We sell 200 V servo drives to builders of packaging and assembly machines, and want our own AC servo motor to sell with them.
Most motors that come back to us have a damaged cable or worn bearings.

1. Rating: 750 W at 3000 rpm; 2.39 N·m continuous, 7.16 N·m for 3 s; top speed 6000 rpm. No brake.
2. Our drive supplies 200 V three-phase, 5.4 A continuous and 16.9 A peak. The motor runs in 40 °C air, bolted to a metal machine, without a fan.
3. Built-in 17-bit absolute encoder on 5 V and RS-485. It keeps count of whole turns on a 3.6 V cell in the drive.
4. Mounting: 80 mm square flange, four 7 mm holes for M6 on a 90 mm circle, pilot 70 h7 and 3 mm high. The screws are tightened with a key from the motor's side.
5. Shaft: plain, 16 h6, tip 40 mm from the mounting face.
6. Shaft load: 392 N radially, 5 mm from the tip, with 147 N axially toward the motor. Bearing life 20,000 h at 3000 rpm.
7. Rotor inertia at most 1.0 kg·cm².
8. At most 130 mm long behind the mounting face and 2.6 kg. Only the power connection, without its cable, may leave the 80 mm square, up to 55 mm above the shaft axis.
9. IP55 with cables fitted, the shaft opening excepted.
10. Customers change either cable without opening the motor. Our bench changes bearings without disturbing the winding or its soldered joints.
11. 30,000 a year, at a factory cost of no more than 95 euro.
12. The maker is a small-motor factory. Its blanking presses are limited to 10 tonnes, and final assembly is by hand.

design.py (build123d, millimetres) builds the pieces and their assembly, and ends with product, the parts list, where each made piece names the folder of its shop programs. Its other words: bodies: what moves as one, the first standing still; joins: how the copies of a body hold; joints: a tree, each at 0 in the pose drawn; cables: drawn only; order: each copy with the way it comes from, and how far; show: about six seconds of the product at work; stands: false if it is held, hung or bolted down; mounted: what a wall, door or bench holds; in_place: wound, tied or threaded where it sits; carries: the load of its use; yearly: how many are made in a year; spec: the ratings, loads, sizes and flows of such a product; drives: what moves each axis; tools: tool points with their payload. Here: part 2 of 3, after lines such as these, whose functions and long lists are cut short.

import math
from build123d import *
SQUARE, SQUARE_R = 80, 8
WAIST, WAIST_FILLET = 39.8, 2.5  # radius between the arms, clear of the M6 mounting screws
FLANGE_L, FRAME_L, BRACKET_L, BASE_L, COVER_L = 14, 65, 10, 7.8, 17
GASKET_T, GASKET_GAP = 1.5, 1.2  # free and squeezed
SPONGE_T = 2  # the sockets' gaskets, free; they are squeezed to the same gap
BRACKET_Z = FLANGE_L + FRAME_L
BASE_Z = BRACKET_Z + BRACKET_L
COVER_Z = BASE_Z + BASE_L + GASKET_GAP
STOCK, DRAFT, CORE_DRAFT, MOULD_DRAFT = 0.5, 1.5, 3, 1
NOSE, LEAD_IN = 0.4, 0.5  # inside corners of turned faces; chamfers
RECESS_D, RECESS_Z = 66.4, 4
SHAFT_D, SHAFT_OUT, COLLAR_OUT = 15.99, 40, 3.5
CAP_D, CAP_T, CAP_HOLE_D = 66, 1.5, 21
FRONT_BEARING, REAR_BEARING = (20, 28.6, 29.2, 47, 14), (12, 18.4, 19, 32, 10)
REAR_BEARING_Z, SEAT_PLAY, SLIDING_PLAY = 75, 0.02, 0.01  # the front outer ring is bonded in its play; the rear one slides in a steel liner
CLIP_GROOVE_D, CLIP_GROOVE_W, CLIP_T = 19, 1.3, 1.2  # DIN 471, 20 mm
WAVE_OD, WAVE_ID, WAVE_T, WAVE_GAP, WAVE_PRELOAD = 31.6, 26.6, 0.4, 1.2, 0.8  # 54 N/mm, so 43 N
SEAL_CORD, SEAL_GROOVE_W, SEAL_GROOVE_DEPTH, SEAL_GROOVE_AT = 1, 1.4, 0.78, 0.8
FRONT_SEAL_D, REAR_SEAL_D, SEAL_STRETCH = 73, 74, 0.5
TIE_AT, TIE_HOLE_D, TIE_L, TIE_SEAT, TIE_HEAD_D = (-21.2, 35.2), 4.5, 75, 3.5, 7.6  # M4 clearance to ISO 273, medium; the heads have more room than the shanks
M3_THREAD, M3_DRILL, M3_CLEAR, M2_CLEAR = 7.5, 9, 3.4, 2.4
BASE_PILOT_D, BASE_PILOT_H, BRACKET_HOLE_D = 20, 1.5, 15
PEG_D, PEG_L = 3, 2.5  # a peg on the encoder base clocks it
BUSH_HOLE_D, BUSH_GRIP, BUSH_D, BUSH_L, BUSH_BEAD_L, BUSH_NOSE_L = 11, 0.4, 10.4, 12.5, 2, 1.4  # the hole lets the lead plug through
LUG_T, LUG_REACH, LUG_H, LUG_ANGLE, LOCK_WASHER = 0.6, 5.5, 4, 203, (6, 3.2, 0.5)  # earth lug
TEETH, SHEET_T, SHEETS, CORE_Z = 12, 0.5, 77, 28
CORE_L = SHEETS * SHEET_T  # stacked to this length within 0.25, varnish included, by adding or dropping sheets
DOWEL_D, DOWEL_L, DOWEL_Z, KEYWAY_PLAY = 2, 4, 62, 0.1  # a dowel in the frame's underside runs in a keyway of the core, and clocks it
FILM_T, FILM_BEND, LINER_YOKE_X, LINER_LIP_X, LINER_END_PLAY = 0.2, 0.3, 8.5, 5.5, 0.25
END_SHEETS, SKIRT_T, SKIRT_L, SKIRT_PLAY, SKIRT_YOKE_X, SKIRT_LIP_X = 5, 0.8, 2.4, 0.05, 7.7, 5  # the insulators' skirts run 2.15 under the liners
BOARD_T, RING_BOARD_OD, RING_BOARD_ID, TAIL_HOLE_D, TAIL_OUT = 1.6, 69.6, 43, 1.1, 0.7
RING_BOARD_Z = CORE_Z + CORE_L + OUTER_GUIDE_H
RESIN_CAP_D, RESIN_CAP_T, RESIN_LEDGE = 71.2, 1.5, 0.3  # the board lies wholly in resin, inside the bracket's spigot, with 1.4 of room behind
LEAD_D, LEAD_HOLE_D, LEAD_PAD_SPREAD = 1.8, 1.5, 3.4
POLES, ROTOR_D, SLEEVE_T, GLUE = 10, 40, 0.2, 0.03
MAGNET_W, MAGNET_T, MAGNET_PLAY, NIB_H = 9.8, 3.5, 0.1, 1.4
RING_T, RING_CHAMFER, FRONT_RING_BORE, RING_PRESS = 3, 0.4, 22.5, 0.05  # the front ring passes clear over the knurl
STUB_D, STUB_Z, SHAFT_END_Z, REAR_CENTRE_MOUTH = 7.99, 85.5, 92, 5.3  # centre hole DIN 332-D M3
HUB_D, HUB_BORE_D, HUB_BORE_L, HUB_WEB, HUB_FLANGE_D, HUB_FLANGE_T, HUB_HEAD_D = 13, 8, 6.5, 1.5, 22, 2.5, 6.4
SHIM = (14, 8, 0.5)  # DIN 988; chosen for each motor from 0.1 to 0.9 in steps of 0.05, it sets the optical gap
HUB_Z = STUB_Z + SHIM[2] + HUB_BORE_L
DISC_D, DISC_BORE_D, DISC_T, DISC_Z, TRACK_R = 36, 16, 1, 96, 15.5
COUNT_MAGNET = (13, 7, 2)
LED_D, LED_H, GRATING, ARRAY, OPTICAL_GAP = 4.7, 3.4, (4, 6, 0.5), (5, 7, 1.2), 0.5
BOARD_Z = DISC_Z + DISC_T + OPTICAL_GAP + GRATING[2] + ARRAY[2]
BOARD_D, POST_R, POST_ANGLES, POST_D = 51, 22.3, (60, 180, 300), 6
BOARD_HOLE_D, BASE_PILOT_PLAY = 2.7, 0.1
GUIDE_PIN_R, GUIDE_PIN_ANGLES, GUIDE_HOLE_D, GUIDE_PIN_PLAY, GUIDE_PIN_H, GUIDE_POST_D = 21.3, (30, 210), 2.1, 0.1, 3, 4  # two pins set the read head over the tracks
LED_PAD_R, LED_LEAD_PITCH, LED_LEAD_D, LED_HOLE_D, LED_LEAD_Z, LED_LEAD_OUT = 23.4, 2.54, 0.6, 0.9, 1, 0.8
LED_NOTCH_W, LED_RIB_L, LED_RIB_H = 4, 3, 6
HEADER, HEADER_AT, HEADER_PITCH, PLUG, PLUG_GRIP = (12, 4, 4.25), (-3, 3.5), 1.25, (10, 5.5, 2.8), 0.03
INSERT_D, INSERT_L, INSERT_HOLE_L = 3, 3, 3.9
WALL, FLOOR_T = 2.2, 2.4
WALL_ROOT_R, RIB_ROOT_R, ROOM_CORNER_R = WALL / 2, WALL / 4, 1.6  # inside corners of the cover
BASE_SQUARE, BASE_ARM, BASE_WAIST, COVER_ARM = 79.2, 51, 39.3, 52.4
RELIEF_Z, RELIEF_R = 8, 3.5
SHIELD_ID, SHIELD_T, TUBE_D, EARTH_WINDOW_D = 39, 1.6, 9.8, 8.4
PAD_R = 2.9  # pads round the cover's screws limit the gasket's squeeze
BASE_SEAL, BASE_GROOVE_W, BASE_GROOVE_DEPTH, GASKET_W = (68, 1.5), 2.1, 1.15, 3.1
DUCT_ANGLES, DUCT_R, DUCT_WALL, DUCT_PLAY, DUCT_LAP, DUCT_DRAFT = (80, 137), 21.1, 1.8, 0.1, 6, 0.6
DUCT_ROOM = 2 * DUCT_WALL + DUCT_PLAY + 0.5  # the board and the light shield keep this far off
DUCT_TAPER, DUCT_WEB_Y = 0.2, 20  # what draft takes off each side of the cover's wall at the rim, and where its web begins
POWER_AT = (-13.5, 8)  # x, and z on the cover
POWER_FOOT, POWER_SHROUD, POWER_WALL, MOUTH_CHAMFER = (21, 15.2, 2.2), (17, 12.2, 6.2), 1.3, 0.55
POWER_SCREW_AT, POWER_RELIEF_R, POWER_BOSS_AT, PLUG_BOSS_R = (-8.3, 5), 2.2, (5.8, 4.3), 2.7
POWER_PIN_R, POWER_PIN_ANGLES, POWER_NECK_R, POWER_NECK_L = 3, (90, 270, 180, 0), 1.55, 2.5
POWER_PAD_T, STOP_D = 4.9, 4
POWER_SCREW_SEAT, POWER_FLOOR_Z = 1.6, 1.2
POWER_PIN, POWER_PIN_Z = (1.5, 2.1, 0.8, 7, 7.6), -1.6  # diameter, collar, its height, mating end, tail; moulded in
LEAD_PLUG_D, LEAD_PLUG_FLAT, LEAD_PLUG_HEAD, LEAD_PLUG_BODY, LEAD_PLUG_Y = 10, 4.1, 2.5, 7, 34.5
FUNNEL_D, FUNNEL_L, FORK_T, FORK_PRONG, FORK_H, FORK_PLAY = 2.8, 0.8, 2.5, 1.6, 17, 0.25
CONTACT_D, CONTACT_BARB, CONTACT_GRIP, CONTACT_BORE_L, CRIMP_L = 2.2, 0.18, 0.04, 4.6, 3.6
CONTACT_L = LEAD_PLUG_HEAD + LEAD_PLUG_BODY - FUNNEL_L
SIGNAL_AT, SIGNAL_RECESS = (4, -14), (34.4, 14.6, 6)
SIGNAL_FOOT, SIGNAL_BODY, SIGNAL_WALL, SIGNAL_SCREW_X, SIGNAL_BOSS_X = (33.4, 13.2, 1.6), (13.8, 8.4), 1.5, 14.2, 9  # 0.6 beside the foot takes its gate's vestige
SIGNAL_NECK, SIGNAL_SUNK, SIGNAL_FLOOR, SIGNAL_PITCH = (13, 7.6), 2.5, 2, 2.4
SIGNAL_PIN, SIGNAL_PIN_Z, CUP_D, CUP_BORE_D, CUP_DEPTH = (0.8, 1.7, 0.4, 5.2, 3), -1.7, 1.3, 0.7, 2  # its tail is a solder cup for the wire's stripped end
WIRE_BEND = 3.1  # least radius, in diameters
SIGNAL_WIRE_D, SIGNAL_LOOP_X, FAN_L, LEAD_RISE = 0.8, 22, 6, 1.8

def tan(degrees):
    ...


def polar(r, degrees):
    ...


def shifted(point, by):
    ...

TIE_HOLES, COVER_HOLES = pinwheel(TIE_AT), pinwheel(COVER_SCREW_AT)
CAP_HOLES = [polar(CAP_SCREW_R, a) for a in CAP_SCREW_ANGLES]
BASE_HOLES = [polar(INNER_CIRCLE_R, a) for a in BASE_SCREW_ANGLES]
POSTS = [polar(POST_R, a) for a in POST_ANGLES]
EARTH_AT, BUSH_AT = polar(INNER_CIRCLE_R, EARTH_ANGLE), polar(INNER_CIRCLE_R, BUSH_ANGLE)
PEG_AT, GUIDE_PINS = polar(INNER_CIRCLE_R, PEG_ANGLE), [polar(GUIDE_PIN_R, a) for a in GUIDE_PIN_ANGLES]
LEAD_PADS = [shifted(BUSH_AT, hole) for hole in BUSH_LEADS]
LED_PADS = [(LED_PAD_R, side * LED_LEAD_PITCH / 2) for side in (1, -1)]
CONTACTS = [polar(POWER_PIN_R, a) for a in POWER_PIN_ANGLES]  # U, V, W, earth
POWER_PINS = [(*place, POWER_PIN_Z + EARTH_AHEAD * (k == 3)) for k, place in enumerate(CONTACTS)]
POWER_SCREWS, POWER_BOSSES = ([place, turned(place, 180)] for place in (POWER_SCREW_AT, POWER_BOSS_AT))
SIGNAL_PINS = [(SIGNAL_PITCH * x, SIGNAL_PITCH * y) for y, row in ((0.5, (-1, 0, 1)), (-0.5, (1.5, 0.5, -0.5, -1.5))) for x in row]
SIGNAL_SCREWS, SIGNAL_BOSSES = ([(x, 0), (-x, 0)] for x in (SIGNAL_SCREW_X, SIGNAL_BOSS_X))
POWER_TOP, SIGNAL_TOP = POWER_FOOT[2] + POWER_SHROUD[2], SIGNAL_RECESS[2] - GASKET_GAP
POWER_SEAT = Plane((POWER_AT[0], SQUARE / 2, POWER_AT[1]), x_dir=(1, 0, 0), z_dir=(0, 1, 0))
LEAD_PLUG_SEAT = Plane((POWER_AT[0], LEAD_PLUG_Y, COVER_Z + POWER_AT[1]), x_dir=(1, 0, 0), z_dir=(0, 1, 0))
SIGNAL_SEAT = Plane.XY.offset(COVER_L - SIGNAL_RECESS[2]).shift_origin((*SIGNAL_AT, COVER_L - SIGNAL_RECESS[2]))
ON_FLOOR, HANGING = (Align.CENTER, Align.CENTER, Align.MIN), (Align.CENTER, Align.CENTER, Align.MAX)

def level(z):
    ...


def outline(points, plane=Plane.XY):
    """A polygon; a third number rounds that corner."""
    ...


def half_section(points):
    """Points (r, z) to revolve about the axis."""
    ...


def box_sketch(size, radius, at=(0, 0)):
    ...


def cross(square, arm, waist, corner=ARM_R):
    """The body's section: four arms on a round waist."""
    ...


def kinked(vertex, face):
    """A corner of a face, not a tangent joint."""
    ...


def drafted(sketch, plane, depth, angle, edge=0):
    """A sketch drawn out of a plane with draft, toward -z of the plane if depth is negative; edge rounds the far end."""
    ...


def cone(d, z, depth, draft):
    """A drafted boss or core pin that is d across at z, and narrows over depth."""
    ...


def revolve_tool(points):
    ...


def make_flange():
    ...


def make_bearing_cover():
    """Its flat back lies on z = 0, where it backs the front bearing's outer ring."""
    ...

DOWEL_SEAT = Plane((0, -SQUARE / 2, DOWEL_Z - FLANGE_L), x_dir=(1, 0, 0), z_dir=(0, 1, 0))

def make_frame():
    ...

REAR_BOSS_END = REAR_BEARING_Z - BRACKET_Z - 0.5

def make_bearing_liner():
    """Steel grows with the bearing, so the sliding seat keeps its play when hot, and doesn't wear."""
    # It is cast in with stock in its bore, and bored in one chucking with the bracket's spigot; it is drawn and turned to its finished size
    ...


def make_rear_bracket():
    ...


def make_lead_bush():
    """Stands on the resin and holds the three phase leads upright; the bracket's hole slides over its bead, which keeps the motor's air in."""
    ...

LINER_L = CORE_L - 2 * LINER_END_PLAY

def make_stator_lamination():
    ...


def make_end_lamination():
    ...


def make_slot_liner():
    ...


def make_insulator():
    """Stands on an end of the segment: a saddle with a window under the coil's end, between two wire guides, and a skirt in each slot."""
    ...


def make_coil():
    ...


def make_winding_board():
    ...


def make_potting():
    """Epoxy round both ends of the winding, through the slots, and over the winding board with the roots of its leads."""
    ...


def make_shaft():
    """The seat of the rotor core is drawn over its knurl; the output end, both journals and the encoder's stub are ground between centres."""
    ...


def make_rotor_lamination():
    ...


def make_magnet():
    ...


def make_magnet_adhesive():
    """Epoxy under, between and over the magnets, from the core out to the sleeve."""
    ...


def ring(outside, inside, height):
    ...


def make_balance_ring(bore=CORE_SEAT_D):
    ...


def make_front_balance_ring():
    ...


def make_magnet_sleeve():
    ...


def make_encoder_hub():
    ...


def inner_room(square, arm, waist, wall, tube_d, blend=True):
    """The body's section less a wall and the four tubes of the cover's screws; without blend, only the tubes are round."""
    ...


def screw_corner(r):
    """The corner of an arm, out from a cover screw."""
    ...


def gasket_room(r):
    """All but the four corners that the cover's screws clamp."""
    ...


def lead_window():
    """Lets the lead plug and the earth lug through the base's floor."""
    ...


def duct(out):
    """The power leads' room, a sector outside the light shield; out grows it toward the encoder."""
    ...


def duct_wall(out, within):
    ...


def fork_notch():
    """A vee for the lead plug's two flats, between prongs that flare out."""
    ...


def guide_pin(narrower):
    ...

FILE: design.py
def make_encoder_base():
    """A tray that keeps the motor's heat from the optics, carries the LED and the board, and walls the power leads off."""
    top, seal_r = BOARD_Z - BASE_Z, BASE_SEAL[0] / 2
    with BuildPart() as base:
        add(drafted(cross(BASE_SQUARE, BASE_ARM, BASE_WAIST), level(0), BASE_L + GASKET_GAP, MOULD_DRAFT))
        add(drafted(gasket_room(PAD_R), level(BASE_L + GASKET_GAP), -GASKET_GAP, CORE_DRAFT), mode=Mode.SUBTRACT)
        add(drafted(inner_room(BASE_SQUARE, BASE_ARM, BASE_WAIST, WALL + 0.2, TUBE_D), level(BASE_L), FLOOR_T - BASE_L, MOULD_DRAFT, 0.6), mode=Mode.SUBTRACT)
        # Light shield round the disc, with the board's posts and a notch for the LED's leads
        inner, outer = SHIELD_ID / 2, SHIELD_ID / 2 + SHIELD_T
        revolve(half_section([(inner - 1, FLOOR_T - 1), (outer + 1, FLOOR_T - 1), (outer + 1, FLOOR_T), (outer, FLOOR_T, 0.6), (outer - 0.15, top), (inner + 0.15, top), (inner, FLOOR_T, 0.6), (inner - 1, FLOOR_T)]))
        with Locations(*POSTS):
            add(cone(POST_D + 0.3, FLOOR_T, top - FLOOR_T, MOULD_DRAFT))
            add(cone(INSERT_D, top, -INSERT_HOLE_L - 2, 0), mode=Mode.SUBTRACT)
        with BuildSketch() as notch:
            with Locations((SHIELD_ID / 2, 0)):
                Rectangle(2 * (SHIELD_ID / 2 - TRACK_R), LED_NOTCH_W)
        with Locations((TRACK_R, 0)):
            add(cone(LED_D + 2.6, FLOOR_T, 2, MOULD_DRAFT))
            add(cone(LED_D + 0.1, FLOOR_T + 2, -2, 0), mode=Mode.SUBTRACT)
        add(drafted(notch.sketch, level(top), FLOOR_T - top, MOULD_DRAFT), mode=Mode.SUBTRACT)
        # A rib stands the LED's leads under their holes; the board's two guide pins enter first, and the far one is narrowed
        add(drafted(box_sketch((LED_RIB_L, LED_LEAD_PITCH - LED_LEAD_D), 0.4, (LED_PAD_R + LED_RIB_L / 4, 0)), level(FLOOR_T), LED_RIB_H, DUCT_DRAFT))
        with Locations(*GUIDE_PINS):
            add(cone(GUIDE_POST_D, FLOOR_T, top - FLOOR_T, MOULD_DRAFT))
        for place, angle, narrower in zip(GUIDE_PINS, GUIDE_PIN_ANGLES, (0, 0.5)):
            with Locations(Pos(*place, top) * Rot(0, 0, angle)):
                add(guide_pin(narrower))
        # The duct's wall takes the shield's place; above the gasket it stands free inside the cover
        for out, floor in ((DUCT_ROOM, BASE_L + GASKET_GAP - 0.4), (DUCT_WALL / 2, FLOOR_T)):
            with BuildSketch() as gap:
                add(duct(out))
                Circle(outer + 2, mode=Mode.INTERSECT)
            add(drafted(gap.sketch, level(top), floor - top, MOULD_DRAFT), mode=Mode.SUBTRACT)
        for inset, height in ((WALL / 2, BASE_L), (GASKET_W + 0.3, BASE_L + GASKET_GAP + DUCT_LAP)):
            add(drafted(duct_wall(0, inner_room(BASE_SQUARE, BASE_ARM, BASE_WAIST, inset, TUBE_D)), level(FLOOR_T), height - FLOOR_T, DUCT_DRAFT))
        # Fork for the lead plug, and the peg that clocks the base
        fork = (LEAD_PLUG_D + 2 * (FORK_PLAY + FORK_PRONG), FORK_T)
        add(drafted(box_sketch(fork, 0.5, (POWER_AT[0], LEAD_PLUG_Y - FORK_T / 2)), level(FLOOR_T), FORK_H, DUCT_DRAFT))
        extrude(fork_notch(), FORK_T + 0.1, both=True, mode=Mode.SUBTRACT)
        with Locations(PEG_AT):
            add(cone(PEG_D - BASE_PILOT_PLAY, 0, -PEG_L, CORE_DRAFT))
        # Seal groove, pilot bore, window and screw holes
        revolve(half_section([(seal_r - 0.1, 0), (seal_r - 0.1 + BASE_GROOVE_W, 0), (seal_r - 0.15 + BASE_GROOVE_W, BASE_GROOVE_DEPTH), (seal_r - 0.05, BASE_GROOVE_DEPTH)]), mode=Mode.SUBTRACT)
        bore = (BASE_PILOT_D + BASE_PILOT_PLAY) / 2
        revolve(half_section([(0, 0), (bore + LEAD_IN, 0), (bore, LEAD_IN), (bore - 0.03, FLOOR_T), (0, FLOOR_T)]), mode=Mode.SUBTRACT)
        add(drafted(lead_window(), level(0), FLOOR_T, MOULD_DRAFT), mode=Mode.SUBTRACT)
        with Locations(*BASE_HOLES):
            add(cone(M3_CLEAR + 0.1, 0, FLOOR_T, MOULD_DRAFT), mode=Mode.SUBTRACT)
        with Locations(*COVER_HOLES):
            add(cone(M3_CLEAR + 0.2, 0, BASE_L + GASKET_GAP, 0.7), mode=Mode.SUBTRACT)
    return base.part


def make_encoder_board():
    with BuildPart() as board:
        with BuildSketch():
            Circle(BOARD_D / 2)
            add(duct(DUCT_ROOM), mode=Mode.SUBTRACT)
            with Locations(*GUIDE_PINS):
                Circle(GUIDE_HOLE_D / 2, mode=Mode.SUBTRACT)
            with Locations(*POSTS):
                Circle(BOARD_HOLE_D / 2, mode=Mode.SUBTRACT)
            with Locations(*LED_PADS):
                Circle(LED_HOLE_D / 2, mode=Mode.SUBTRACT)
        extrude(amount=BOARD_T)
    return board.part


def make_cover_gasket():
    """It runs inside the cover's screws, and the base's four pads locate it."""
    clear = PAD_R + 0.2
    with BuildPart() as gasket:
        with BuildSketch():
            add(cross(BASE_SQUARE, BASE_ARM + 0.2, BASE_WAIST))
            add(inner_room(BASE_SQUARE, BASE_ARM + 0.2, BASE_WAIST, GASKET_W, 2 * (clear + GASKET_W)), mode=Mode.SUBTRACT)
            add(gasket_room(clear), mode=Mode.INTERSECT)
        extrude(amount=GASKET_T)
    return gasket.part


def lead_room():
    """At the cover's rim: it goes over the base's duct wall, which pilots it. A pad in its corner takes the power socket's front insert."""
    with BuildSketch() as room:
        add(inner_room(SQUARE, COVER_ARM, WAIST, WALL, TUBE_D, blend=False))
        add(duct(DUCT_WALL + DUCT_PLAY + DUCT_TAPER), mode=Mode.INTERSECT)
        with Locations((POWER_AT[0] + POWER_SCREW_AT[0] + POST_D / 2 - DUCT_TAPER, SQUARE / 2 - POWER_PAD_T)):
            RectangleRounded(2 * POST_D, 2 * POWER_PAD_T, 0.6, align=(Align.MAX, Align.MIN), mode=Mode.SUBTRACT)
    return room.sketch


def encoder_room(tube_d):
    """At the cover's rim: all the rest. A web fills the wedge between the duct's wall and the screw's tube beside it."""
    with BuildSketch() as room:
        add(inner_room(SQUARE, COVER_ARM, WAIST, WALL, tube_d, blend=False))
        add(duct(2 * DUCT_WALL + DUCT_PLAY - DUCT_TAPER), mode=Mode.SUBTRACT)
        with Locations((0, DUCT_WEB_Y)):
            Rectangle(SQUARE, SQUARE, align=(Align.MAX, Align.MIN), mode=Mode.SUBTRACT)
    return room.sketch


def cover_pocket(plan, depth, root):
    """A drafted room from the cover's rim, with its upright corners and its floor's edge rounded."""
    solid, = drafted(plan, level(0), depth, MOULD_DRAFT)
    corners = [v for v in plan.vertices() if kinked(v, plan)]
    solid = solid.fillet(ROOM_CORNER_R, [e for e in solid.edges() if e.bounding_box().size.Z > depth / 2 and any(e.distance_to(v) < 0.01 for v in corners)])
    return solid.fillet(root, solid.faces().sort_by(Axis.Z)[-1].edges())


def cover_room():
    """The inside of the encoder cover, which the mould's core forms; every wall, rib and boss has a round root."""
    recess_floor, roof = COVER_L - SIGNAL_RECESS[2], COVER_L - WALL
    with BuildPart() as room:
        for plan in (lead_room(), encoder_room(2 * (RELIEF_R + WALL))):
            add(cover_pocket(plan, roof, WALL_ROOT_R))
        # The screws' tubes are slimmer in front of the heads' reliefs
        add(cover_pocket(encoder_room(TUBE_D), RELIEF_Z - WALL, RIB_ROOT_R))
        # Wall behind the encoder socket's recess, and bosses for its inserts
        add(drafted(box_sketch([v + 2 * WALL for v in SIGNAL_RECESS], 1.5 + WALL, SIGNAL_AT), level(COVER_L), -SIGNAL_RECESS[2] - WALL, MOULD_DRAFT), mode=Mode.SUBTRACT)
        fillet(room.edges(Select.NEW), WALL_ROOT_R)
        with Locations(*[shifted(SIGNAL_AT, screw) for screw in SIGNAL_SCREWS]):
            add(cone(POST_D + 0.2, recess_floor, -INSERT_HOLE_L - 1, MOULD_DRAFT), mode=Mode.SUBTRACT)
        fillet(room.edges(Select.NEW), RIB_ROOT_R)
        # Pad for the power socket's rear insert, and a rib that keeps the lead plug in its fork
        x, y = POWER_SCREWS[1]
        pad = box_sketch((POST_D + 0.2, 2 * POWER_PAD_T + 0.4), 1.5, (POWER_AT[0] + x, SQUARE / 2))
        keeper = box_sketch((DUCT_WALL, 2 * (LEAD_PLUG_BODY - 0.5)), 0.5, (POWER_AT[0], LEAD_PLUG_Y))
        for sketch, start in ((pad, POWER_AT[1] - y - POST_D / 2), (keeper, POWER_AT[1] + LEAD_PLUG_D / 2 + FORK_PLAY)):
            add(drafted(sketch, level(COVER_L), start - COVER_L, MOULD_DRAFT), mode=Mode.SUBTRACT)
            fillet(room.edges(Select.NEW), RIB_ROOT_R)
    return room.part


def make_encoder_cover():
    with BuildPart() as cover:
        add(drafted(cross(SQUARE, COVER_ARM, WAIST), level(0), COVER_L, MOULD_DRAFT, 1))
        # Level seat for the power socket
        with BuildSketch(POWER_SEAT):
            RectangleRounded(*POWER_FOOT[:2], 2)
        extrude(amount=-1)
        with PolarLocations(0, 4):
            add(drafted(screw_corner(RELIEF_R), level(COVER_L), RELIEF_Z - COVER_L, MOULD_DRAFT, 0.5), mode=Mode.SUBTRACT)
        add(cover_room(), mode=Mode.SUBTRACT)
        with Locations(*COVER_HOLES):
            add(cone(M3_CLEAR + 0.2, 0, RELIEF_Z, 0.7), mode=Mode.SUBTRACT)
        # Recess and window for the encoder socket, window for the power socket, holes for their inserts
        add(drafted(box_sketch(SIGNAL_RECESS, 1.5, SIGNAL_AT), level(COVER_L), -SIGNAL_RECESS[2], MOULD_DRAFT, 0.3), mode=Mode.SUBTRACT)
        add(drafted(box_sketch([v + 0.4 for v in SIGNAL_NECK], 1.7), SIGNAL_SEAT, -WALL, MOULD_DRAFT), mode=Mode.SUBTRACT)
        add(drafted(power_neck(0.2), POWER_SEAT, -WALL - 0.8, MOULD_DRAFT), mode=Mode.SUBTRACT)
        for seat, screws in ((SIGNAL_SEAT, SIGNAL_SCREWS), (POWER_SEAT, POWER_SCREWS)):
            with BuildSketch(seat):
                with Locations(*screws):
                    Circle(INSERT_D / 2)
            extrude(amount=-INSERT_HOLE_L, mode=Mode.SUBTRACT)
    return cover.part


# Sockets: z = 0 is the face that lies on the gasket


def power_neck(play=0):
    """Follows the four pins."""
    with BuildSketch() as neck:
        r = POWER_NECK_R + play
        RectangleRounded(*[POWER_PIN_R * math.sqrt(2) + 2 * r] * 2, r, rotation=45)
    return neck.sketch


def shroud_outline():
    """Two corners step in for the socket's own screws, and two stand out for the plug's inserts."""
    x, y = (v / 2 for v in POWER_SHROUD[:2])
    step_x, step_y = (abs(v) - POWER_RELIEF_R for v in POWER_SCREW_AT)
    boss_x, boss_y = POWER_BOSS_AT[0] - PLUG_BOSS_R, POWER_BOSS_AT[1] + PLUG_BOSS_R
    half = [(x, -step_y, 0.5), (x, boss_y, 1), (boss_x, boss_y, 0.4), (boss_x, y, 0.4), (-step_x, y, 0.5), (-step_x, step_y, 0.5)]
    return outline(half + [(-a, -b, r) for a, b, r in half])


def power_mouth():
    """It runs out into a slot at one end only, which keys the plug."""
    x, y = (v / 2 - POWER_WALL for v in POWER_SHROUD[:2])
    step_x, step_y = (abs(v) - POWER_RELIEF_R - POWER_WALL for v in POWER_SCREW_AT)
    boss_r = INSERT_D / 2 + POWER_WALL
    boss_x, boss_y = (v - boss_r for v in POWER_BOSS_AT)
    return outline([(-boss_x, -y, 0.6), (step_x, -y, 0.6), (step_x, -step_y, 1), (x, -step_y, 0.6), (x, boss_y, 0.6), (boss_x, boss_y, boss_r - 0.3), (boss_x, y, 0.6),
                    (-step_x, y, 0.6), (-step_x, -boss_y, 0.6), (-boss_x, -boss_y, 1)])


def socket_corners(r):
    """The two corners of the foot, out from its screws."""
    with BuildSketch() as corners:
        with Locations(*[(x + math.copysign(r, x), y + math.copysign(r, y)) for x, y in POWER_SCREWS]):
            RectangleRounded(4 * r, 4 * r, r)
    return corners.sketch


def make_power_socket():
    """A keyed shroud with a lead-in, on a foot; two stops limit the gasket's squeeze."""
    foot = POWER_FOOT[2]
    with BuildPart() as socket:
        add(drafted(box_sketch(POWER_FOOT, 2), level(0), foot, MOULD_DRAFT, 0.4))
        add(drafted(shroud_outline(), level(foot), POWER_TOP - foot, 0.6))
        add(drafted(power_mouth(), level(POWER_TOP), POWER_FLOOR_Z - POWER_TOP, 0.6, 0.3), mode=Mode.SUBTRACT)
        chamfer(socket.faces().sort_by(Axis.Z)[-1].inner_wires()[0].edges(), MOUTH_CHAMFER)
        with Locations(*POWER_BOSSES):
            add(cone(INSERT_D, POWER_TOP, -INSERT_HOLE_L - 1, 0), mode=Mode.SUBTRACT)
        add(drafted(power_neck(), level(0), -POWER_NECK_L, MOULD_DRAFT))
        with Locations(*POWER_SCREWS):
            add(cone(STOP_D - 0.2, 0, -GASKET_GAP, 3))
            Hole(M2_CLEAR / 2 - 0.1)
        add(drafted(socket_corners(POWER_RELIEF_R - 0.1), level(foot), POWER_SCREW_SEAT - foot, 3), mode=Mode.SUBTRACT)
        with Locations(*POWER_PINS):
            add(make_power_pin(), mode=Mode.SUBTRACT)
    return socket.part


def make_power_gasket():
    with BuildPart() as gasket:
        with BuildSketch():
            RectangleRounded(*POWER_FOOT[:2], 2)
            add(power_neck(), mode=Mode.SUBTRACT)
            add(socket_corners(STOP_D / 2), mode=Mode.SUBTRACT)
        extrude(amount=SPONGE_T)
    return gasket.part


def make_lead_plug():
    """Its head rests on the fork at z = 0; only with its two flats in the vee does it lie low enough for the cover to close."""
    r, top, throat = LEAD_PLUG_D / 2, LEAD_PLUG_HEAD, POWER_PIN[0] / 2 + 0.1
    with BuildPart() as plug:
        revolve(half_section([(0, 0), (r, 0), (r - 0.03, top - 0.3), (r - 0.3, top), (0, top)]))
        with BuildSketch() as body:
            Circle(r)
            add(outline([(0, LEAD_PLUG_FLAT * math.sqrt(2)), *[(side * 3 * r, LEAD_PLUG_FLAT * math.sqrt(2) - 3 * r) for side in (-1, 1)]]), mode=Mode.INTERSECT)
        add(drafted(body.sketch, level(0), -LEAD_PLUG_BODY, DUCT_DRAFT))
        with Locations(*CONTACTS):
            add(revolve_tool([(0, top), (FUNNEL_D / 2, top), (throat, top - FUNNEL_L + 0.2), (throat, top - FUNNEL_L), (CONTACT_D / 2, top - FUNNEL_L),
                              (CONTACT_D / 2 + CONTACT_L * tan(DUCT_DRAFT), -LEAD_PLUG_BODY), (0, -LEAD_PLUG_BODY)]), mode=Mode.SUBTRACT)
    return plug.part


def make_encoder_socket():
    """A keyed mouth with a lead-in, between the plug's two inserts; two stops under the foot limit the gasket's squeeze."""
    with BuildPart() as socket:
        add(drafted(box_sketch(SIGNAL_FOOT, 1.5), level(0), SIGNAL_FOOT[2], MOULD_DRAFT))
        with BuildSketch() as body:
            RectangleRounded(*SIGNAL_BODY, 1.5)
            SlotCenterToCenter(2 * SIGNAL_BOSS_X, 2 * PLUG_BOSS_R + 0.2)
        add(drafted(body.sketch, level(0), SIGNAL_TOP, MOULD_DRAFT))
        add(drafted(box_sketch(SIGNAL_NECK, 1.5), level(0), -SIGNAL_SUNK, MOULD_DRAFT))
        x, y = (v / 2 - SIGNAL_WALL for v in SIGNAL_BODY)
        keyed = outline([(-x, -y, 0.5), (x, -y, 0.5), (x, y - 1.5, 0.5), (x - 1.5, y, 0.5), (1.5 - x, y, 0.5), (-x, y - 1.5, 0.5)])
        add(drafted(keyed, level(SIGNAL_TOP), SIGNAL_FLOOR - SIGNAL_SUNK - SIGNAL_TOP, MOULD_DRAFT, 0.3), mode=Mode.SUBTRACT)
        chamfer(socket.faces().sort_by(Axis.Z)[-1].inner_wires()[0].edges(), MOUTH_CHAMFER)
        with Locations(*SIGNAL_BOSSES):
            add(cone(INSERT_D, SIGNAL_TOP, -INSERT_HOLE_L, 0), mode=Mode.SUBTRACT)
        with Locations(*SIGNAL_SCREWS):
            add(cone(STOP_D - 0.2, 0, -GASKET_GAP, 3))
            Hole(M2_CLEAR / 2 - 0.1)
        with Locations(*[(*p, SIGNAL_PIN_Z) for p in SIGNAL_PINS]):
            add(make_signal_pin(), mode=Mode.SUBTRACT)
    return socket.part


def make_encoder_gasket():
    with BuildPart() as gasket:
        with BuildSketch():
            RectangleRounded(2 * SIGNAL_SCREW_X - STOP_D - 0.6, SIGNAL_FOOT[1], 1.5)
            RectangleRounded(*SIGNAL_NECK, 1.5, mode=Mode.SUBTRACT)
        extrude(amount=SPONGE_T)
    return gasket.part


def pin_profile(d, collar, collar_h, mating, shank):
    """A contact pin with a lead-in at each end; the collar on z = 0 anchors it in the moulding."""
    r, tip = d / 2, collar_h + mating
    return [(0, -shank), (0.75 * r, -shank), (r, 0.4 * r - shank), (r, 0), (collar / 2, 0), (collar / 2, collar_h), (r, collar_h), (r, tip - 0.6 * r), (0.65 * r, tip), (0, tip)]


def make_power_pin():
    with BuildPart() as pin:
        revolve(half_section(pin_profile(*POWER_PIN)))
    return pin.part


def cup_pin_profile():
    """The same pin, with a cup for the wire in place of its tail."""
    end, bore = -SIGNAL_PIN[4], CUP_BORE_D / 2
    return [(0, end + CUP_DEPTH), (bore, end + CUP_DEPTH), (bore, end), (CUP_D / 2, end), (CUP_D / 2, 0), *pin_profile(*SIGNAL_PIN)[4:]]


def make_signal_pin():
    with BuildPart() as pin:
        revolve(half_section(cup_pin_profile()))
    return pin.part


# Bought parts


def make_cap_screw(d, length):
    head, key = {3: (5.5, 2.5), 4: (7, 3)}[d]
    with BuildPart() as screw:
        revolve(half_section([(0, -length), (0.38 * d, -length), (d / 2, 0.12 * d - length), (d / 2, 0), (head / 2, 0), (head / 2, 0.9 * d), (0.45 * head, d), (0, d)]))
        with BuildSketch(level(d)):
            RegularPolygon(key / 2, 6, major_radius=False)
        extrude(amount=-0.55 * d, mode=Mode.SUBTRACT)
    return screw.part


def make_pan_screw(d, length):
    head, height = {2: (4, 1.6), 3: (5.6, 2.4)}[d]
    with BuildPart() as screw:
        revolve(half_section([(0, -length), (0.38 * d, -length), (d / 2, 0.12 * d - length), (d / 2, 0), (head / 2, 0), (head / 2, 0.8 * height, 0.35 * height), (0.28 * head, height), (0, height)]))
        for angle in (0, 90):
            wing = outline([(-0.3 * head, height), (-0.08 * head, 0.3 * height), (0.08 * head, 0.3 * height), (0.3 * head, height)], Plane.XZ.rotated((0, 0, angle)))
            extrude(wing, 0.07 * head, both=True, mode=Mode.SUBTRACT)
    return screw.part


def ball_row(inner, width, play):
    """Balls, cage and seals go with the outer ring, and reach into the inner raceway as one ring"""
    ball = 0.25 * width
    return Pos(0, 0, width / 2) * Solid.make_torus(inner / 2 + 0.7 * ball, ball + play)


def make_inner_ring(bore, inner, _, __, width):
    with BuildPart() as part:
        add(ring(inner, bore, width))
        chamfer(part.edges().filter_by(GeomType.CIRCLE).group_by(SortBy.RADIUS)[0], LEAD_IN)
        add(ball_row(inner, width, 0.04), mode=Mode.SUBTRACT)
    return part.part


def make_outer_ring(_, inner, inside, outside, width):
    with BuildPart() as part:
        add(ring(outside, inside, width))
        chamfer(part.edges().filter_by(GeomType.CIRCLE).group_by(SortBy.RADIUS)[-1], LEAD_IN)
        add(ball_row(inner, width, 0))
    return part.part


def make_insert():
    with BuildPart() as insert:
        Cylinder(INSERT_D / 2, INSERT_L, align=HANGING)
        Hole(1)
    return insert.part


def make_circlip():
    with BuildPart() as clip:
        with BuildSketch():
            with Locations((0, -0.5)):
                Circle(CLIP_GROOVE_D / 2 + 2.1)
            with Locations((0, CLIP_GROOVE_D / 2 + 1.5)):
                RectangleRounded(9, 5, 1.8)
            Circle(CLIP_GROOVE_D / 2, mode=Mode.SUBTRACT)
            Rectangle(1.5, CLIP_GROOVE_D, align=(Align.CENTER, Align.MIN), mode=Mode.SUBTRACT)
            with Locations((2.6, CLIP_GROOVE_D / 2 + 1.9), (-2.6, CLIP_GROOVE_D / 2 + 1.9)):
                Circle(1, mode=Mode.SUBTRACT)
        extrude(amount=CLIP_T)
    return clip.part


def make_wave_washer():
    """Three waves, drawn at their free height, into both faces that they press on"""
    rise = (WAVE_GAP + WAVE_PRELOAD - WAVE_T) / 2
    rims = [Edge.make_spline([Vector(*polar(d / 2, a), (WAVE_GAP - WAVE_T) / 2 + rise * math.cos(math.radians(3 * a))) for a in range(0, 360, 10)], periodic=True) for d in (WAVE_ID, WAVE_OD)]
    with BuildPart() as washer:
        add(Solid.extrude(Face.make_surface_from_curves(*rims), (0, 0, WAVE_T)))
    return washer.part


def make_o_ring(bore, cord):
    with BuildPart() as seal:
        Torus((bore + cord) / 2, cord / 2)
    return seal.part


def make_block(size):
    with BuildPart() as block:
        Box(*size, align=ON_FLOOR)
    return block.part


def make_led():
    """Its two leads come formed: out along the base's floor, and up through the board."""
    out, up = LED_PAD_R - TRACK_R, BOARD_Z + BOARD_T + LED_LEAD_OUT - BASE_Z - FLOOR_T
    with BuildPart() as led:
        revolve(half_section([(0, 0), (LED_D / 2, 0), (LED_D / 2, LED_H - 0.6), (LED_D / 2 - 0.4, LED_H - 0.6), (0.9, LED_H, 1.5), (0, LED_H)]))
        for _, y in LED_PADS:
            with BuildLine() as lead:
                FilletPolyline((0, y, LED_LEAD_Z), (out, y, LED_LEAD_Z), (out, y, up), radius=1)
            with BuildSketch(Plane((0, y, LED_LEAD_Z), z_dir=(1, 0, 0))):
                Circle(LED_LEAD_D / 2)
            sweep(path=lead.wire())
    return led.part


def make_contact():
    """The crimp barrel's end lies on z = 0; its spring fingers are drawn as a bore a little under the pin"""
    r, barb, bore, floor = CONTACT_D / 2, (CONTACT_D + CONTACT_BARB) / 2, (POWER_PIN[0] - CONTACT_GRIP) / 2, CONTACT_L - CONTACT_BORE_L
    with BuildPart() as contact:
        revolve(half_section([(0, CRIMP_L), (LEAD_D / 2, CRIMP_L), (LEAD_D / 2, 0), (r, 0), (r, CRIMP_L), (barb, CRIMP_L), (r, CRIMP_L + 1), (r, CONTACT_L - 0.3), (r - 0.1, CONTACT_L),
                              (bore + 0.2, CONTACT_L), (bore, CONTACT_L - 0.3), (bore, floor), (0, floor)]))
    return contact.part


def make_dowel():
    with BuildPart() as dowel:
        Cylinder(DOWEL_D / 2, DOWEL_L, align=ON_FLOOR)
        chamfer(dowel.edges().filter_by(GeomType.CIRCLE), 0.2)
    return dowel.part


def make_header():
    with BuildPart() as header:
        Box(*HEADER, align=ON_FLOOR)
        with Locations((0, 1, HEADER[2] / 2)):
            Box(PLUG[0] - PLUG_GRIP, HEADER[1], PLUG[2], mode=Mode.SUBTRACT)
        with Locations((0, 1, HEADER[2] / 2 + PLUG[2] / 2)):
            Box(2, HEADER[1], 0.8, mode=Mode.SUBTRACT)
    return header.part


def make_plug():
    with BuildPart() as plug:
        Box(*PLUG, align=(Align.CENTER, Align.MIN, Align.CENTER))
        with Locations((0, 0, PLUG[2] / 2)):
            Box(2, PLUG[1], 0.8, align=(Align.CENTER, Align.MIN, Align.CENTER))
    return plug.part

def make_earth_lug():
    with BuildPart() as lug:
        with BuildSketch():
            Circle(3)
            Rectangle(LUG_REACH, 3, align=(Align.MIN, Align.CENTER))
            Circle(1.6, mode=Mode.SUBTRACT)
        extrude(amount=LUG_T)
        with Locations((LUG_REACH, 0)):
            Cylinder(1.6, LUG_H, align=ON_FLOOR)
        with Locations((LUG_REACH, 0, LUG_H)):
            Hole(LEAD_D / 2, 1.5)
    return lug.part


# Places

MOTOR = Plane((0, 0, SQUARE / 2), x_dir=(-1, 0, 0), z_dir=(0, 1, 0)).location
FORWARD, REARWARD, UPWARD, DOWNWARD = [0, -1, 0], [0, 1, 0], [0, 0, 1], [0, 0, -1]


def at(z, xy=(0, 0), angle=0, flip=False):
    """A place on the motor; flip turns the piece's +z toward the shaft's tip."""
    return MOTOR * Pos(*xy, z) * Rot(0, 0, angle) * Rot(0, 180 * flip, 0)


POWER = at(COVER_Z) * POWER_SEAT.location * Pos(0, 0, GASKET_GAP)
SIGNAL = at(COVER_Z) * SIGNAL_SEAT.location * Pos(0, 0, GASKET_GAP)
SEGMENTS = [k * 360 / TEETH for k in range(TEETH)]
SEAL_MIDDLE = SEAL_GROOVE_AT + SEAL_GROOVE_W / 2
BOARD_TOP = BOARD_Z + BOARD_T
PLUG_X, PLUG_Z = HEADER_AT[0] + 1 - HEADER[1] / 2, BOARD_TOP + HEADER[2] / 2
LUG, LEAD_PLUG = at(BASE_Z, EARTH_AT, LUG_ANGLE), MOTOR * LEAD_PLUG_SEAT.location
BUSH_Z = RING_BOARD_Z + BOARD_T + RESIN_CAP_T
MIDDLE, ENDS = range(END_SHEETS, SHEETS - END_SHEETS), [*range(END_SHEETS), *range(SHEETS - END_SHEETS, SHEETS)]

if __name__ == "__main__":
    stator_lamination, rotor_lamination, liner, insulator, coil, magnet = make_stator_lamination(), make_rotor_lamination(), make_slot_liner(), make_insulator(), make_coil(), make_magnet()
    end_lamination, power_pin, signal_pin, contact, insert = make_end_lamination(), make_power_pin(), make_signal_pin(), make_contact(), make_insert()
    m3x8, m2x5, m2x6 = make_pan_screw(3, 8), make_pan_screw(2, 5), make_pan_screw(2, 6)
    tie_bolt, cover_screw = make_cap_screw(4, TIE_L), make_cap_screw(3, 25)
    assembly = Compound(children=[
        at(0) * make_flange(),  # Flange-1
        at(RECESS_Z) * make_bearing_cover(),  # Bearing cover-1
        *[at(RECESS_Z - CAP_T, p, a, True) * m3x8 for p, a in zip(CAP_HOLES, (45, 25, 35))],  # Bearing cover screw
        at(FLANGE_L) * make_frame(),  # Frame-1
        at(FLANGE_L) * DOWEL_SEAT.location * make_dowel(),  # Stator dowel-1
        at(BRACKET_Z) * make_rear_bracket(),  # Rear bracket-1
        at(BRACKET_Z + REAR_BOSS_END) * make_bearing_liner(),  # Bearing liner-1
        *[at(BRACKET_Z + TIE_SEAT, p) * tie_bolt for p in TIE_HOLES],  # Tie bolt
        at(FLANGE_L + SEAL_MIDDLE) * make_o_ring(FRONT_SEAL_D + SEAL_STRETCH, SEAL_CORD),  # Front O-ring-1
        at(BRACKET_Z - SEAL_MIDDLE) * make_o_ring(REAR_SEAL_D + SEAL_STRETCH, SEAL_CORD),  # Rear O-ring-1
        *[at(CORE_Z + i * SHEET_T, angle=a) * stator_lamination for a in SEGMENTS for i in MIDDLE],  # Stator lamination
        *[at(CORE_Z + i * SHEET_T, angle=a) * end_lamination for a in SEGMENTS for i in ENDS],  # End lamination
        *[at(CORE_Z + LINER_END_PLAY + LINER_L * flip, angle=a, flip=flip) * liner for a in SEGMENTS for flip in (False, True)],  # Slot liner
        *[at(CORE_Z + CORE_L * (not flip), angle=a, flip=flip) * insulator for a in SEGMENTS for flip in (True, False)],  # Insulator
        *[at(CORE_Z, angle=a) * coil for a in SEGMENTS],  # Coil
        at(RING_BOARD_Z) * make_winding_board(),  # Winding board-1
        at(CORE_Z) * make_potting(),  # Potting-1
        at(0) * make_shaft(),  # Shaft-1
        *[at(CORE_Z + i * SHEET_T) * rotor_lamination for i in range(SHEETS)],  # Rotor lamination
        at(CORE_Z - RING_T) * make_front_balance_ring(),  # Front balance ring-1
        at(CORE_Z + CORE_L) * make_balance_ring(),  # Balance ring-1
        *[at(CORE_Z, angle=k * 360 / POLES) * magnet for k in range(POLES)],  # Magnet
        at(CORE_Z) * make_magnet_adhesive(),  # Magnet adhesive-1
        at(CORE_Z - RING_T + 0.5) * make_magnet_sleeve(),  # Magnet sleeve-1
        at(RECESS_Z) * make_inner_ring(*FRONT_BEARING),  # Front bearing inner ring-1
        at(RECESS_Z) * make_outer_ring(*FRONT_BEARING),  # Front bearing outer ring-1
        at(RECESS_Z - CLIP_T) * make_circlip(),  # Circlip-1
        at(REAR_BEARING_Z) * make_inner_ring(*REAR_BEARING),  # Rear bearing inner ring-1
        at(REAR_BEARING_Z) * make_outer_ring(*REAR_BEARING),  # Rear bearing outer ring-1
        at(REAR_BEARING_Z + REAR_BEARING[4]) * make_wave_washer(),  # Wave washer-1
        at(BUSH_Z, BUSH_AT) * make_lead_bush(),  # Lead bush-1
        LEAD_PLUG * make_lead_plug(),  # Lead plug-1
        *[LEAD_PLUG * Pos(*p, -LEAD_PLUG_BODY) * contact for p in CONTACTS],  # Crimp contact
        LUG * make_earth_lug(),  # Earth lug-1
        at(BASE_Z + LUG_T, EARTH_AT) * ring(*LOCK_WASHER),  # Earth washer-1
        at(BASE_Z + LUG_T + LOCK_WASHER[2], EARTH_AT) * make_pan_screw(3, 6),  # Earth screw-1
        at(BASE_Z) * make_encoder_base(),  # Encoder base-1
        at(BASE_Z + BASE_GROOVE_DEPTH / 2) * make_o_ring(*BASE_SEAL),  # Base O-ring-1
        *[at(BASE_Z + FLOOR_T, p) * m3x8 for p in BASE_HOLES],  # Base screw
        at(BASE_Z + FLOOR_T, (TRACK_R, 0)) * make_led(),  # LED-1
        at(STUB_Z) * ring(*SHIM),  # Hub shim-1
        at(HUB_Z) * make_encoder_hub(),  # Encoder hub-1
        at(DISC_Z) * ring(DISC_D, DISC_BORE_D, DISC_T),  # Code disc-1
        at(DISC_Z + DISC_T - COUNT_MAGNET[2]) * ring(*COUNT_MAGNET),  # Turn-count magnet-1
        at(HUB_Z + HUB_WEB) * make_cap_screw(3, 8),  # Hub screw-1
        at(BOARD_Z) * make_encoder_board(),  # Encoder board-1
        at(BOARD_Z - ARRAY[2], (TRACK_R, 0)) * make_block(ARRAY),  # Photodiode array-1
        at(BOARD_Z - ARRAY[2] - GRATING[2], (TRACK_R, 0)) * make_block(GRATING),  # Grating-1
        at(BOARD_TOP, HEADER_AT, -90) * make_header(),  # Board header-1
        at(PLUG_Z, (PLUG_X, HEADER_AT[1]), -90) * make_plug(),  # Board plug-1
        *[at(BOARD_TOP, p) * m2x5 for p in POSTS],  # Board screw
        *[at(BOARD_Z, p) * insert for p in POSTS],  # Insert
        at(BASE_Z + BASE_L - (GASKET_T - GASKET_GAP) / 2) * make_cover_gasket(),  # Cover gasket-1
        at(COVER_Z) * make_encoder_cover(),  # Encoder cover-1
        *[at(COVER_Z + RELIEF_Z, p) * cover_screw for p in COVER_HOLES],  # Cover screw
        *[POWER * Pos(*p, -GASKET_GAP) * insert for p in POWER_SCREWS],  # Insert
        POWER * Pos(0, 0, -(SPONGE_T + GASKET_GAP) / 2) * make_power_gasket(),  # Power gasket-1
        POWER * make_power_socket(),  # Power socket-1
        *[POWER * Pos(*p) * power_pin for p in POWER_PINS],  # Power pin
        *[POWER * Pos(*p, POWER_SCREW_SEAT) * m2x6 for p in POWER_SCREWS],  # Power socket screw
        *[POWER * Pos(*p, POWER_TOP) * insert for p in POWER_BOSSES],  # Plug insert
        *[SIGNAL * Pos(*p, -GASKET_GAP) * insert for p in SIGNAL_SCREWS],  # Insert
        SIGNAL * Pos(0, 0, -(SPONGE_T + GASKET_GAP) / 2) * make_encoder_gasket(),  # Encoder gasket-1
        SIGNAL * make_encoder_socket(),  # Encoder socket-1
        *[SIGNAL * Pos(*p, SIGNAL_PIN_Z) * signal_pin for p in SIGNAL_PINS],  # Signal pin
        *[SIGNAL * Pos(*p, SIGNAL_FOOT[2]) * m2x6 for p in SIGNAL_SCREWS],  # Encoder socket screw
        *[SIGNAL * Pos(*p, SIGNAL_TOP) * insert for p in SIGNAL_BOSSES],  # Plug insert
    ])


def point(place, x=0, y=0, z=0):
    return [round(v, 3) for v in (place * Pos(x, y, z)).position]


def way(place, x=0, y=0, z=0):
    return [round(b - a, 3) for a, b in zip(point(place), point(place, x, y, z))]


def copies(name, count, first=1):
    return [f"{name}-{first + k}" for k in range(count)]


def put(names, side=REARWARD, travel=20):
    return {"put": [names] if isinstance(names, str) else names, "from": side, "travel": travel}


def group(name, first, *steps):
    return {"group": name, "steps": [{"put": [first]}, *steps]}


def cable(d, colour, *corners):
    """A wire on the housing along straight runs, in motor coordinates; a fourth number widens the bend at that corner."""
    places = [Vector(*corner[:3]) for corner in corners]
    ways = [(b - a).normalized() for a, b in zip(places, places[1:])]
    stops = [(places[0], ways[0])]
    for corner, place, before, after in zip(corners[1:], places[1:], ways, ways[1:]):
        reach = max([WIRE_BEND * d, *corner[3:]]) * tan(before.get_angle(after) / 2)
        if reach > 0.01:
            stops += [(place - before * reach, before), (place + after * reach, after)]
    stops.append((places[-1], ways[-1]))
    return {"d": d, "finish": f"{colour} plastic", "through": [["housing", point(MOTOR, *place), way(MOTOR, *heading)] for place, heading in stops]}


def power_lead(colour, k):
    """Up the duct, and in one bend into the crimp barrel of its contact."""
    (x0, y0, start), free = LEAD_STARTS[k]
    x, foot, z = POWER_AT[0] + CONTACTS[k][0], LEAD_PLUG_Y - LEAD_PLUG_BODY, COVER_Z + POWER_AT[1] - CONTACTS[k][1]
    radius, rise, ahead = WIRE_BEND * LEAD_D, math.hypot(x - x0, z - free - LEAD_RISE), y0 - foot
    reach = radius * rise / (math.sqrt(ahead ** 2 + rise * (rise - 2 * radius)) - ahead)
    return cable(LEAD_D, colour, (x0, y0, start), (x0, y0, free + LEAD_RISE), (x, min(foot - reach, y0), z), (x, foot + CRIMP_L, z))


def signal_wire(colour, k):
    """Out of the plug, round a flat loop, and up to the cup of its pin."""
    # The stripped end in the cup, and the shrink sleeve that relieves the joint, aren't drawn
    x, y = shifted(SIGNAL_PINS[k], SIGNAL_AT)
    z = COVER_Z + COVER_L - SIGNAL_RECESS[2] + GASKET_GAP + SIGNAL_PIN_Z - SIGNAL_PIN[4]
    start, out = HEADER_AT[1] + (k - 3) * HEADER_PITCH, SIGNAL_LOOP_X + k * HEADER_PITCH
    back = y + math.copysign(SIGNAL_PITCH - SIGNAL_PINS[k][0] / 2, SIGNAL_PINS[k][1])
    return cable(SIGNAL_WIRE_D, colour, (PLUG_X + PLUG[1], start, PLUG_Z), (out, start, PLUG_Z), (out, back, PLUG_Z), (x + FAN_L, back, PLUG_Z), (x, y, PLUG_Z), (x, y, z))


def made(folder, material, finish, **more):
    return {"folder": folder, "material": material, "finish": finish, **more}


def bought(name, material, finish, **more):
    return {"bought": name, "material": material, "finish": finish, **more}


STACKS = [[*copies("End lamination", END_SHEETS, k * len(ENDS) + 1), *copies("Stator lamination", len(MIDDLE), k * len(MIDDLE) + 1),
           *copies("End lamination", END_SHEETS, k * len(ENDS) + END_SHEETS + 1)] for k in range(TEETH)]
LINERS, INSULATORS = ([copies(name, 2, 2 * k + 1) for k in range(TEETH)] for name in ("Slot liner", "Insulator"))
COILS, ROTOR_STACK, MAGNETS = copies("Coil", TEETH), copies("Rotor lamination", SHEETS), copies("Magnet", POLES)
RINGS = ["Front balance ring-1", "Balance ring-1"]
LEAD_STARTS = [*[((*pad, RING_BOARD_Z + BOARD_T), BUSH_Z + BUSH_L) for pad in LEAD_PADS],  # where each lead starts, and the height at which it comes free
               ((*shifted(EARTH_AT, polar(LUG_REACH, LUG_ANGLE)), BASE_Z + LUG_H - 1), BASE_Z + LUG_H)]

product = {
    "name": "AC servo motor, 750 W, 200 V, 3000 rpm, with absolute encoder",
    "yearly": 30000,
    "pieces": {
        "Flange": made("flange", "aluminium A380", "aluminium", inside="#2e3035 paint"),
        "Bearing cover": made("bearing_cover", "aluminium A380", "#1c1c1f paint"),
        "Frame": made("frame", "aluminium 6063-T6", "#2e3035 paint"),
        "Rear bracket": made("rear_bracket", "aluminium A380", "#2e3035 paint"),
        "Bearing liner": made("bearing_liner", "steel C45", "steel"),
        "Stator lamination": made("stator_lamination", "electrical steel M400-50A", "steel"),
        "End lamination": made("end_lamination", "electrical steel M400-50A", "steel"),
        "Slot liner": made("slot_liner", "PET aramid-faced", "white plastic"),  # class F; its thickness includes the aramid paper on both faces
        "Insulator": made("insulator", "PPS-GF40", "#d8ccb0 plastic"),
        "Coil": made("coil", "copper", "copper", flexible=True),  # limp wire while it is wound, rigid once potted
        "Winding board": made("winding_board", "FR4 class F", "green"),  # laminate rated 155 C
        "Shaft": made("shaft", "steel C45", "steel"),
        "Rotor lamination": made("rotor_lamination", "electrical steel M400-50A", "steel"),
        "Balance ring": made("balance_ring", "aluminium 6061-T6", "aluminium"),
        "Front balance ring": made("front_balance_ring", "aluminium 6061-T6", "aluminium"),
        "Magnet sleeve": made("magnet_sleeve", "stainless steel 304", "stainless steel"),
        "Lead bush": made("lead_bush", "rubber FKM", "black rubber"),
        "Lead plug": made("lead_plug", "PBT-GF30 V0", "#1c1c1f plastic"),
        "Encoder base": made("encoder_base", "PPS-GF40", "#2e3035 plastic"),
        "Encoder hub": made("encoder_hub", "aluminium 6061-T6", "aluminium"),
        "Encoder board": made("encoder_board", "FR4", "green"),
        "Cover gasket": made("cover_gasket", "rubber NBR", "black rubber"),
        "Encoder cover": made("encoder_cover", "PBT-GF30 V0", "#2e3035 plastic"),
        # Both sockets lie on closed-cell nitrile sponge, which gives under their thin feet and needs no room to bulge
        "Power gasket": made("power_gasket", "foam", "black rubber"),
        "Power socket": made("power_socket", "PBT-GF30 V0", "#1c1c1f plastic"),
        "Power pin": made("power_pin", "brass C260", "tin"),
        "Encoder gasket": made("encoder_gasket", "foam", "black rubber"),
        "Encoder socket": made("encoder_socket", "PBT-GF30 V0", "#1c1c1f plastic"),
        "Signal pin": made("signal_pin", "brass C260", "gold"),
        # The resin is bought and takes its shape when poured round a mandrel; what runs between the turns isn't drawn
        "Potting": bought("epoxy potting resin, class F", "epoxy", "clear", grams=66),
        "Magnet": bought(f"NdFeB N42SH arc magnet {MAGNET_W} x {MAGNET_T} x {CORE_L:g}, nickel plated", "NdFeB", "nickel", grams=9.3),
        "Magnet adhesive": bought("liquid epoxy resin for bonding and potting magnets, class F", "epoxy", "grey plastic", grams=3),
        # Both bearings are the sealed kind, 106 g and 37 g, with clearance C3 for their tight seats; seals and lifetime urea grease are rated 150 C
        "Front bearing inner ring": {"bought": "BEARING 6204", "grams": 26},
        "Front bearing outer ring": {"bought": "BEARING 6204", "grams": 80},
        "Rear bearing inner ring": {"bought": "BEARING 6201", "grams": 9},
        "Rear bearing outer ring": {"bought": "BEARING 6201", "grams": 28},
        "Circlip": bought("circlip DIN 471 20 x 1.2", "spring steel", "blackened steel", grams=1.4, flexible=True),
        "Wave washer": bought("wave spring washer for a 32 mm bearing, 31.6 x 26.6 x 0.4, 2 high", "spring steel", "blackened steel", grams=0.7, flexible=True),
        "Front O-ring": {"bought": f"ORING {FRONT_SEAL_D}x{SEAL_CORD}", "material": "rubber FKM"},
        "Rear O-ring": {"bought": f"ORING {REAR_SEAL_D}x{SEAL_CORD}", "material": "rubber FKM"},
        "Base O-ring": {"bought": f"ORING {BASE_SEAL[0]}x{BASE_SEAL[1]}", "material": "rubber FKM"},
        "Stator dowel": {"bought": f"ISO2338 {DOWEL_D}x{DOWEL_L}"},
        "Crimp contact": bought("barbed crimp socket contact for a 1.5 mm pin and 0.75 mm2, 13 A, 25 A for 3 s", "phosphor bronze", "tin", grams=0.15),
        "Hub shim": bought("shim ring DIN 988 8 x 14 x 0.5", "spring steel", "steel", grams=0.4),
        "Earth lug": bought("ring terminal M3, right-angled, for 0.75 mm2", "copper", "tin", grams=0.4),
        "Earth washer": bought("serrated lock washer DIN 6798 A 3.2", "spring steel", "zinc steel", grams=0.06),  # drawn as pressed flat, without its teeth
        "Code disc": bought("chrome-on-glass code disc 36 x 16 x 1, 17-bit absolute", "glass", "clear", grams=2),
        "Grating": bought("chrome-on-glass fixed grating 4 x 6 x 0.5", "glass", "clear", grams=0.03),
        "Photodiode array": bought("photodiode array chip with 17-bit interpolator, 3.3 V 15 mA", "epoxy", "black plastic", grams=0.1),
        "LED": bought("infrared LED 850 nm 30 mA with collimating lens and two leads", "steel", "nickel", grams=0.3),
        "Turn-count magnet": bought("NdFeB ring magnet 13 x 7 x 2, magnetised across", "NdFeB", "nickel", grams=1.4),
        "Board header": bought("JST GH header SM07B-GHS-TB, 7 poles, 1 A", "PA6", "#e8e2cc plastic", grams=0.25),
        "Board plug": bought("JST GH plug GHR-07V-S with crimped contacts, 7 poles, 1 A", "PBT", "white plastic", grams=0.2),
        "Bearing cover screw": {"bought": "ISO7045 M3x8", "finish": "blackened steel"},
        "Tie bolt": {"bought": f"ISO4762 M4x{TIE_L}"},
        "Earth screw": {"bought": "ISO7045 M3x6"},
        "Base screw": {"bought": "ISO7045 M3x8"},
        "Hub screw": {"bought": "ISO4762 M3x8", "material": "stainless steel 304", "finish": "stainless steel"},  # not magnetic: it stands inside the ring magnet
        "Board screw": {"bought": "ISO7045 M2x5"},
        "Cover screw": {"bought": "ISO4762 M3x25", "finish": "blackened steel"},
        "Power socket screw": {"bought": "ISO7045 M2x6", "finish": "blackened steel"},
        "Encoder socket screw": {"bought": "ISO7045 M2x6", "finish": "blackened steel"},
        "Insert": {"bought": "INSERT M2x3"},
        "Plug insert": {"bought": "INSERT M2x3"},  # left free for the two screws of each cable's plug
    },
    "bodies": {
        "housing": ["Flange-1"],
        "rotor": ["Shaft-1", *ROTOR_STACK, *MAGNETS, "Magnet adhesive-1", *RINGS, "Magnet sleeve-1", "Front bearing inner ring-1", "Rear bearing inner ring-1", "Circlip-1",
                  "Hub shim-1", "Encoder hub-1", "Code disc-1", "Turn-count magnet-1", "Hub screw-1"],
    },
    "joins": [
        # The laminations carry bonding varnish, and each stack is baked into a block
        *[[a, b, "glue"] for stack in (*STACKS, ROTOR_STACK) for a, b in zip(stack, stack[1:])],
        # The frame's shrink fit grips the closed ring of segments, and the dowel and the resin key it when hot; only the resin's bond is listed
        *[[piece, "Potting-1", "glue"] for k in range(TEETH) for piece in (STACKS[k][0], *LINERS[k], *INSULATORS[k], COILS[k])],
        ["Potting-1", "Frame-1", "glue"], ["Potting-1", "Winding board-1", "glue"],
        ["Stator dowel-1", "Frame-1", "press"],  # m6 in a reamed hole, wetted with sealant
        ["Rear bracket-1", "Bearing liner-1", "overmould"],
        *[[coil, "Winding board-1", "solder"] for coil in COILS],
        # Core and rear ring are pressed over the shaft's knurl, the front ring and the bearings onto plain seats
        *[[piece, "Shaft-1", "press"] for piece in (*ROTOR_STACK, *RINGS, "Front bearing inner ring-1", "Rear bearing inner ring-1")],
        # Each magnet is bonded to its flat over the core's whole length
        *[[piece, "Magnet adhesive-1", "glue"] for piece in (*ROTOR_STACK, *MAGNETS, "Magnet sleeve-1")],
        *[[piece, "Magnet sleeve-1", "glue"] for piece in (*MAGNETS, *RINGS)],
        # Retaining compound keeps the fixed bearing from creeping in the warm flange; it lets go at 150 C
        ["Front bearing outer ring-1", "Flange-1", "glue"],
        # Thread locker
        ["Hub screw-1", "Shaft-1", "glue"], *[[screw, "Flange-1", "glue"] for screw in (*copies("Bearing cover screw", 3), *copies("Tie bolt", 4))],
        *[[screw, "Rear bracket-1", "glue"] for screw in (*copies("Base screw", 3), *copies("Cover screw", 4))],
        ["Code disc-1", "Encoder hub-1", "glue"], ["Turn-count magnet-1", "Encoder hub-1", "glue"], ["LED-1", "Encoder base-1", "glue"], ["Grating-1", "Photodiode array-1", "glue"],
        ["Photodiode array-1", "Encoder board-1", "solder"], ["Board header-1", "Encoder board-1", "solder"], ["LED-1", "Encoder board-1", "solder"],
        ["Board plug-1", "Board header-1", "press"],  # its contacts grip, and a latch that isn't drawn holds it
        ["Lead bush-1", "Rear bracket-1", "press"],
        *[[contact, piece, "press"] for contact, pin in zip(copies("Crimp contact", 4), copies("Power pin", 4)) for piece in ("Lead plug-1", pin)],
        # The inserts are pressed in hot, and the plastic closes round their knurl, which isn't drawn
        *[[insert, "Encoder base-1", "press"] for insert in copies("Insert", 3)],
        *[[insert, "Encoder cover-1", "press"] for insert in copies("Insert", 4, 4)],
        *[[insert, socket, "press"] for socket, first in (("Power socket-1", 1), ("Encoder socket-1", 3)) for insert in copies("Plug insert", 2, first)],
        *[["Power socket-1", pin, "overmould"] for pin in copies("Power pin", 4)],
        *[["Encoder socket-1", pin, "overmould"] for pin in copies("Signal pin", 7)],
    ],
    "joints": [{"name": "shaft", "type": "hinge", "on": "housing", "moves": "rotor", "at": point(MOTOR), "axis": FORWARD}],
    "drives": [{"joint": "shaft", "by": [STACKS[0][SHEETS // 2], MAGNETS[0]], "rated": 2.39, "peak": 7.16, "speed": 36000, "brake": False}],
    "tools": [{"on": "Shaft-1", "at": point(MOTOR, z=-SHAFT_OUT), "payload_kg": 40}],  # the rated radial load of 392 N
    # Rails, all from the drive in its cabinet, which has the fuses, the overload trip and the contactor of the stop circuit:
    #   200 V three-phase, 5.4 A rated, 16.9 A peak: power pins U, V, W > lead plug > three crimped 0.75 mm2 leads in the duct > winding board > twelve coils in star
    #   protective earth: fourth power pin > lead plug > green lead > earth lug on the rear bracket
    #   5 V, 45 mA, and 3.6 V from the backup cell: signal pins > seven wires, with the RS-485 pair and the shield > board plug > encoder board
    #   LED, 20 mA: encoder board > its own two leads. There is no brake and no fan.
    # All leads and wires are insulated with ETFE, for 150 C
    "cables": [
        *[power_lead(colour, k) for k, colour in enumerate(("red", "white", "blue", "green"))],
        *[signal_wire(colour, k) for k, colour in enumerate(("red", "black", "orange", "brown", "blue", "white", "grey"))],
    ],
    "order": [
        *[group(f"segment {k + 1}", STACKS[k][0], *[put(sheet, travel=2) for sheet in STACKS[k][1:]],
                put(INSULATORS[k][0], FORWARD, 10), put(INSULATORS[k][1], travel=10),
                put(LINERS[k][0], way(at(0, angle=a), x=1), 10), put(LINERS[k][1], way(at(0, angle=a), x=-1), 10), {"put": [COILS[k]], "in_place": "wound"}) for k, a in enumerate(SEGMENTS)],
        group("frame", "Frame-1", put("Stator dowel-1", DOWNWARD, 10)),
        # The frame goes on at 150 C, guided by its dowel. The leads come crimped, with bush and plug on them, and are soldered in before the resin is poured
        group("stator", "@segment 1", *[put(f"@segment {k + 1}", travel=60) for k in range(1, TEETH)], put("Winding board-1"), put("@frame", FORWARD, 70),
              {"put": ["Potting-1"], "in_place": "poured"}, put("Lead bush-1")),
        group("lead plug", "Lead plug-1", put(copies("Crimp contact", 3), DOWNWARD, 10)),
        group("rotor core", ROTOR_STACK[0], *[put(sheet, travel=2) for sheet in ROTOR_STACK[1:]]),
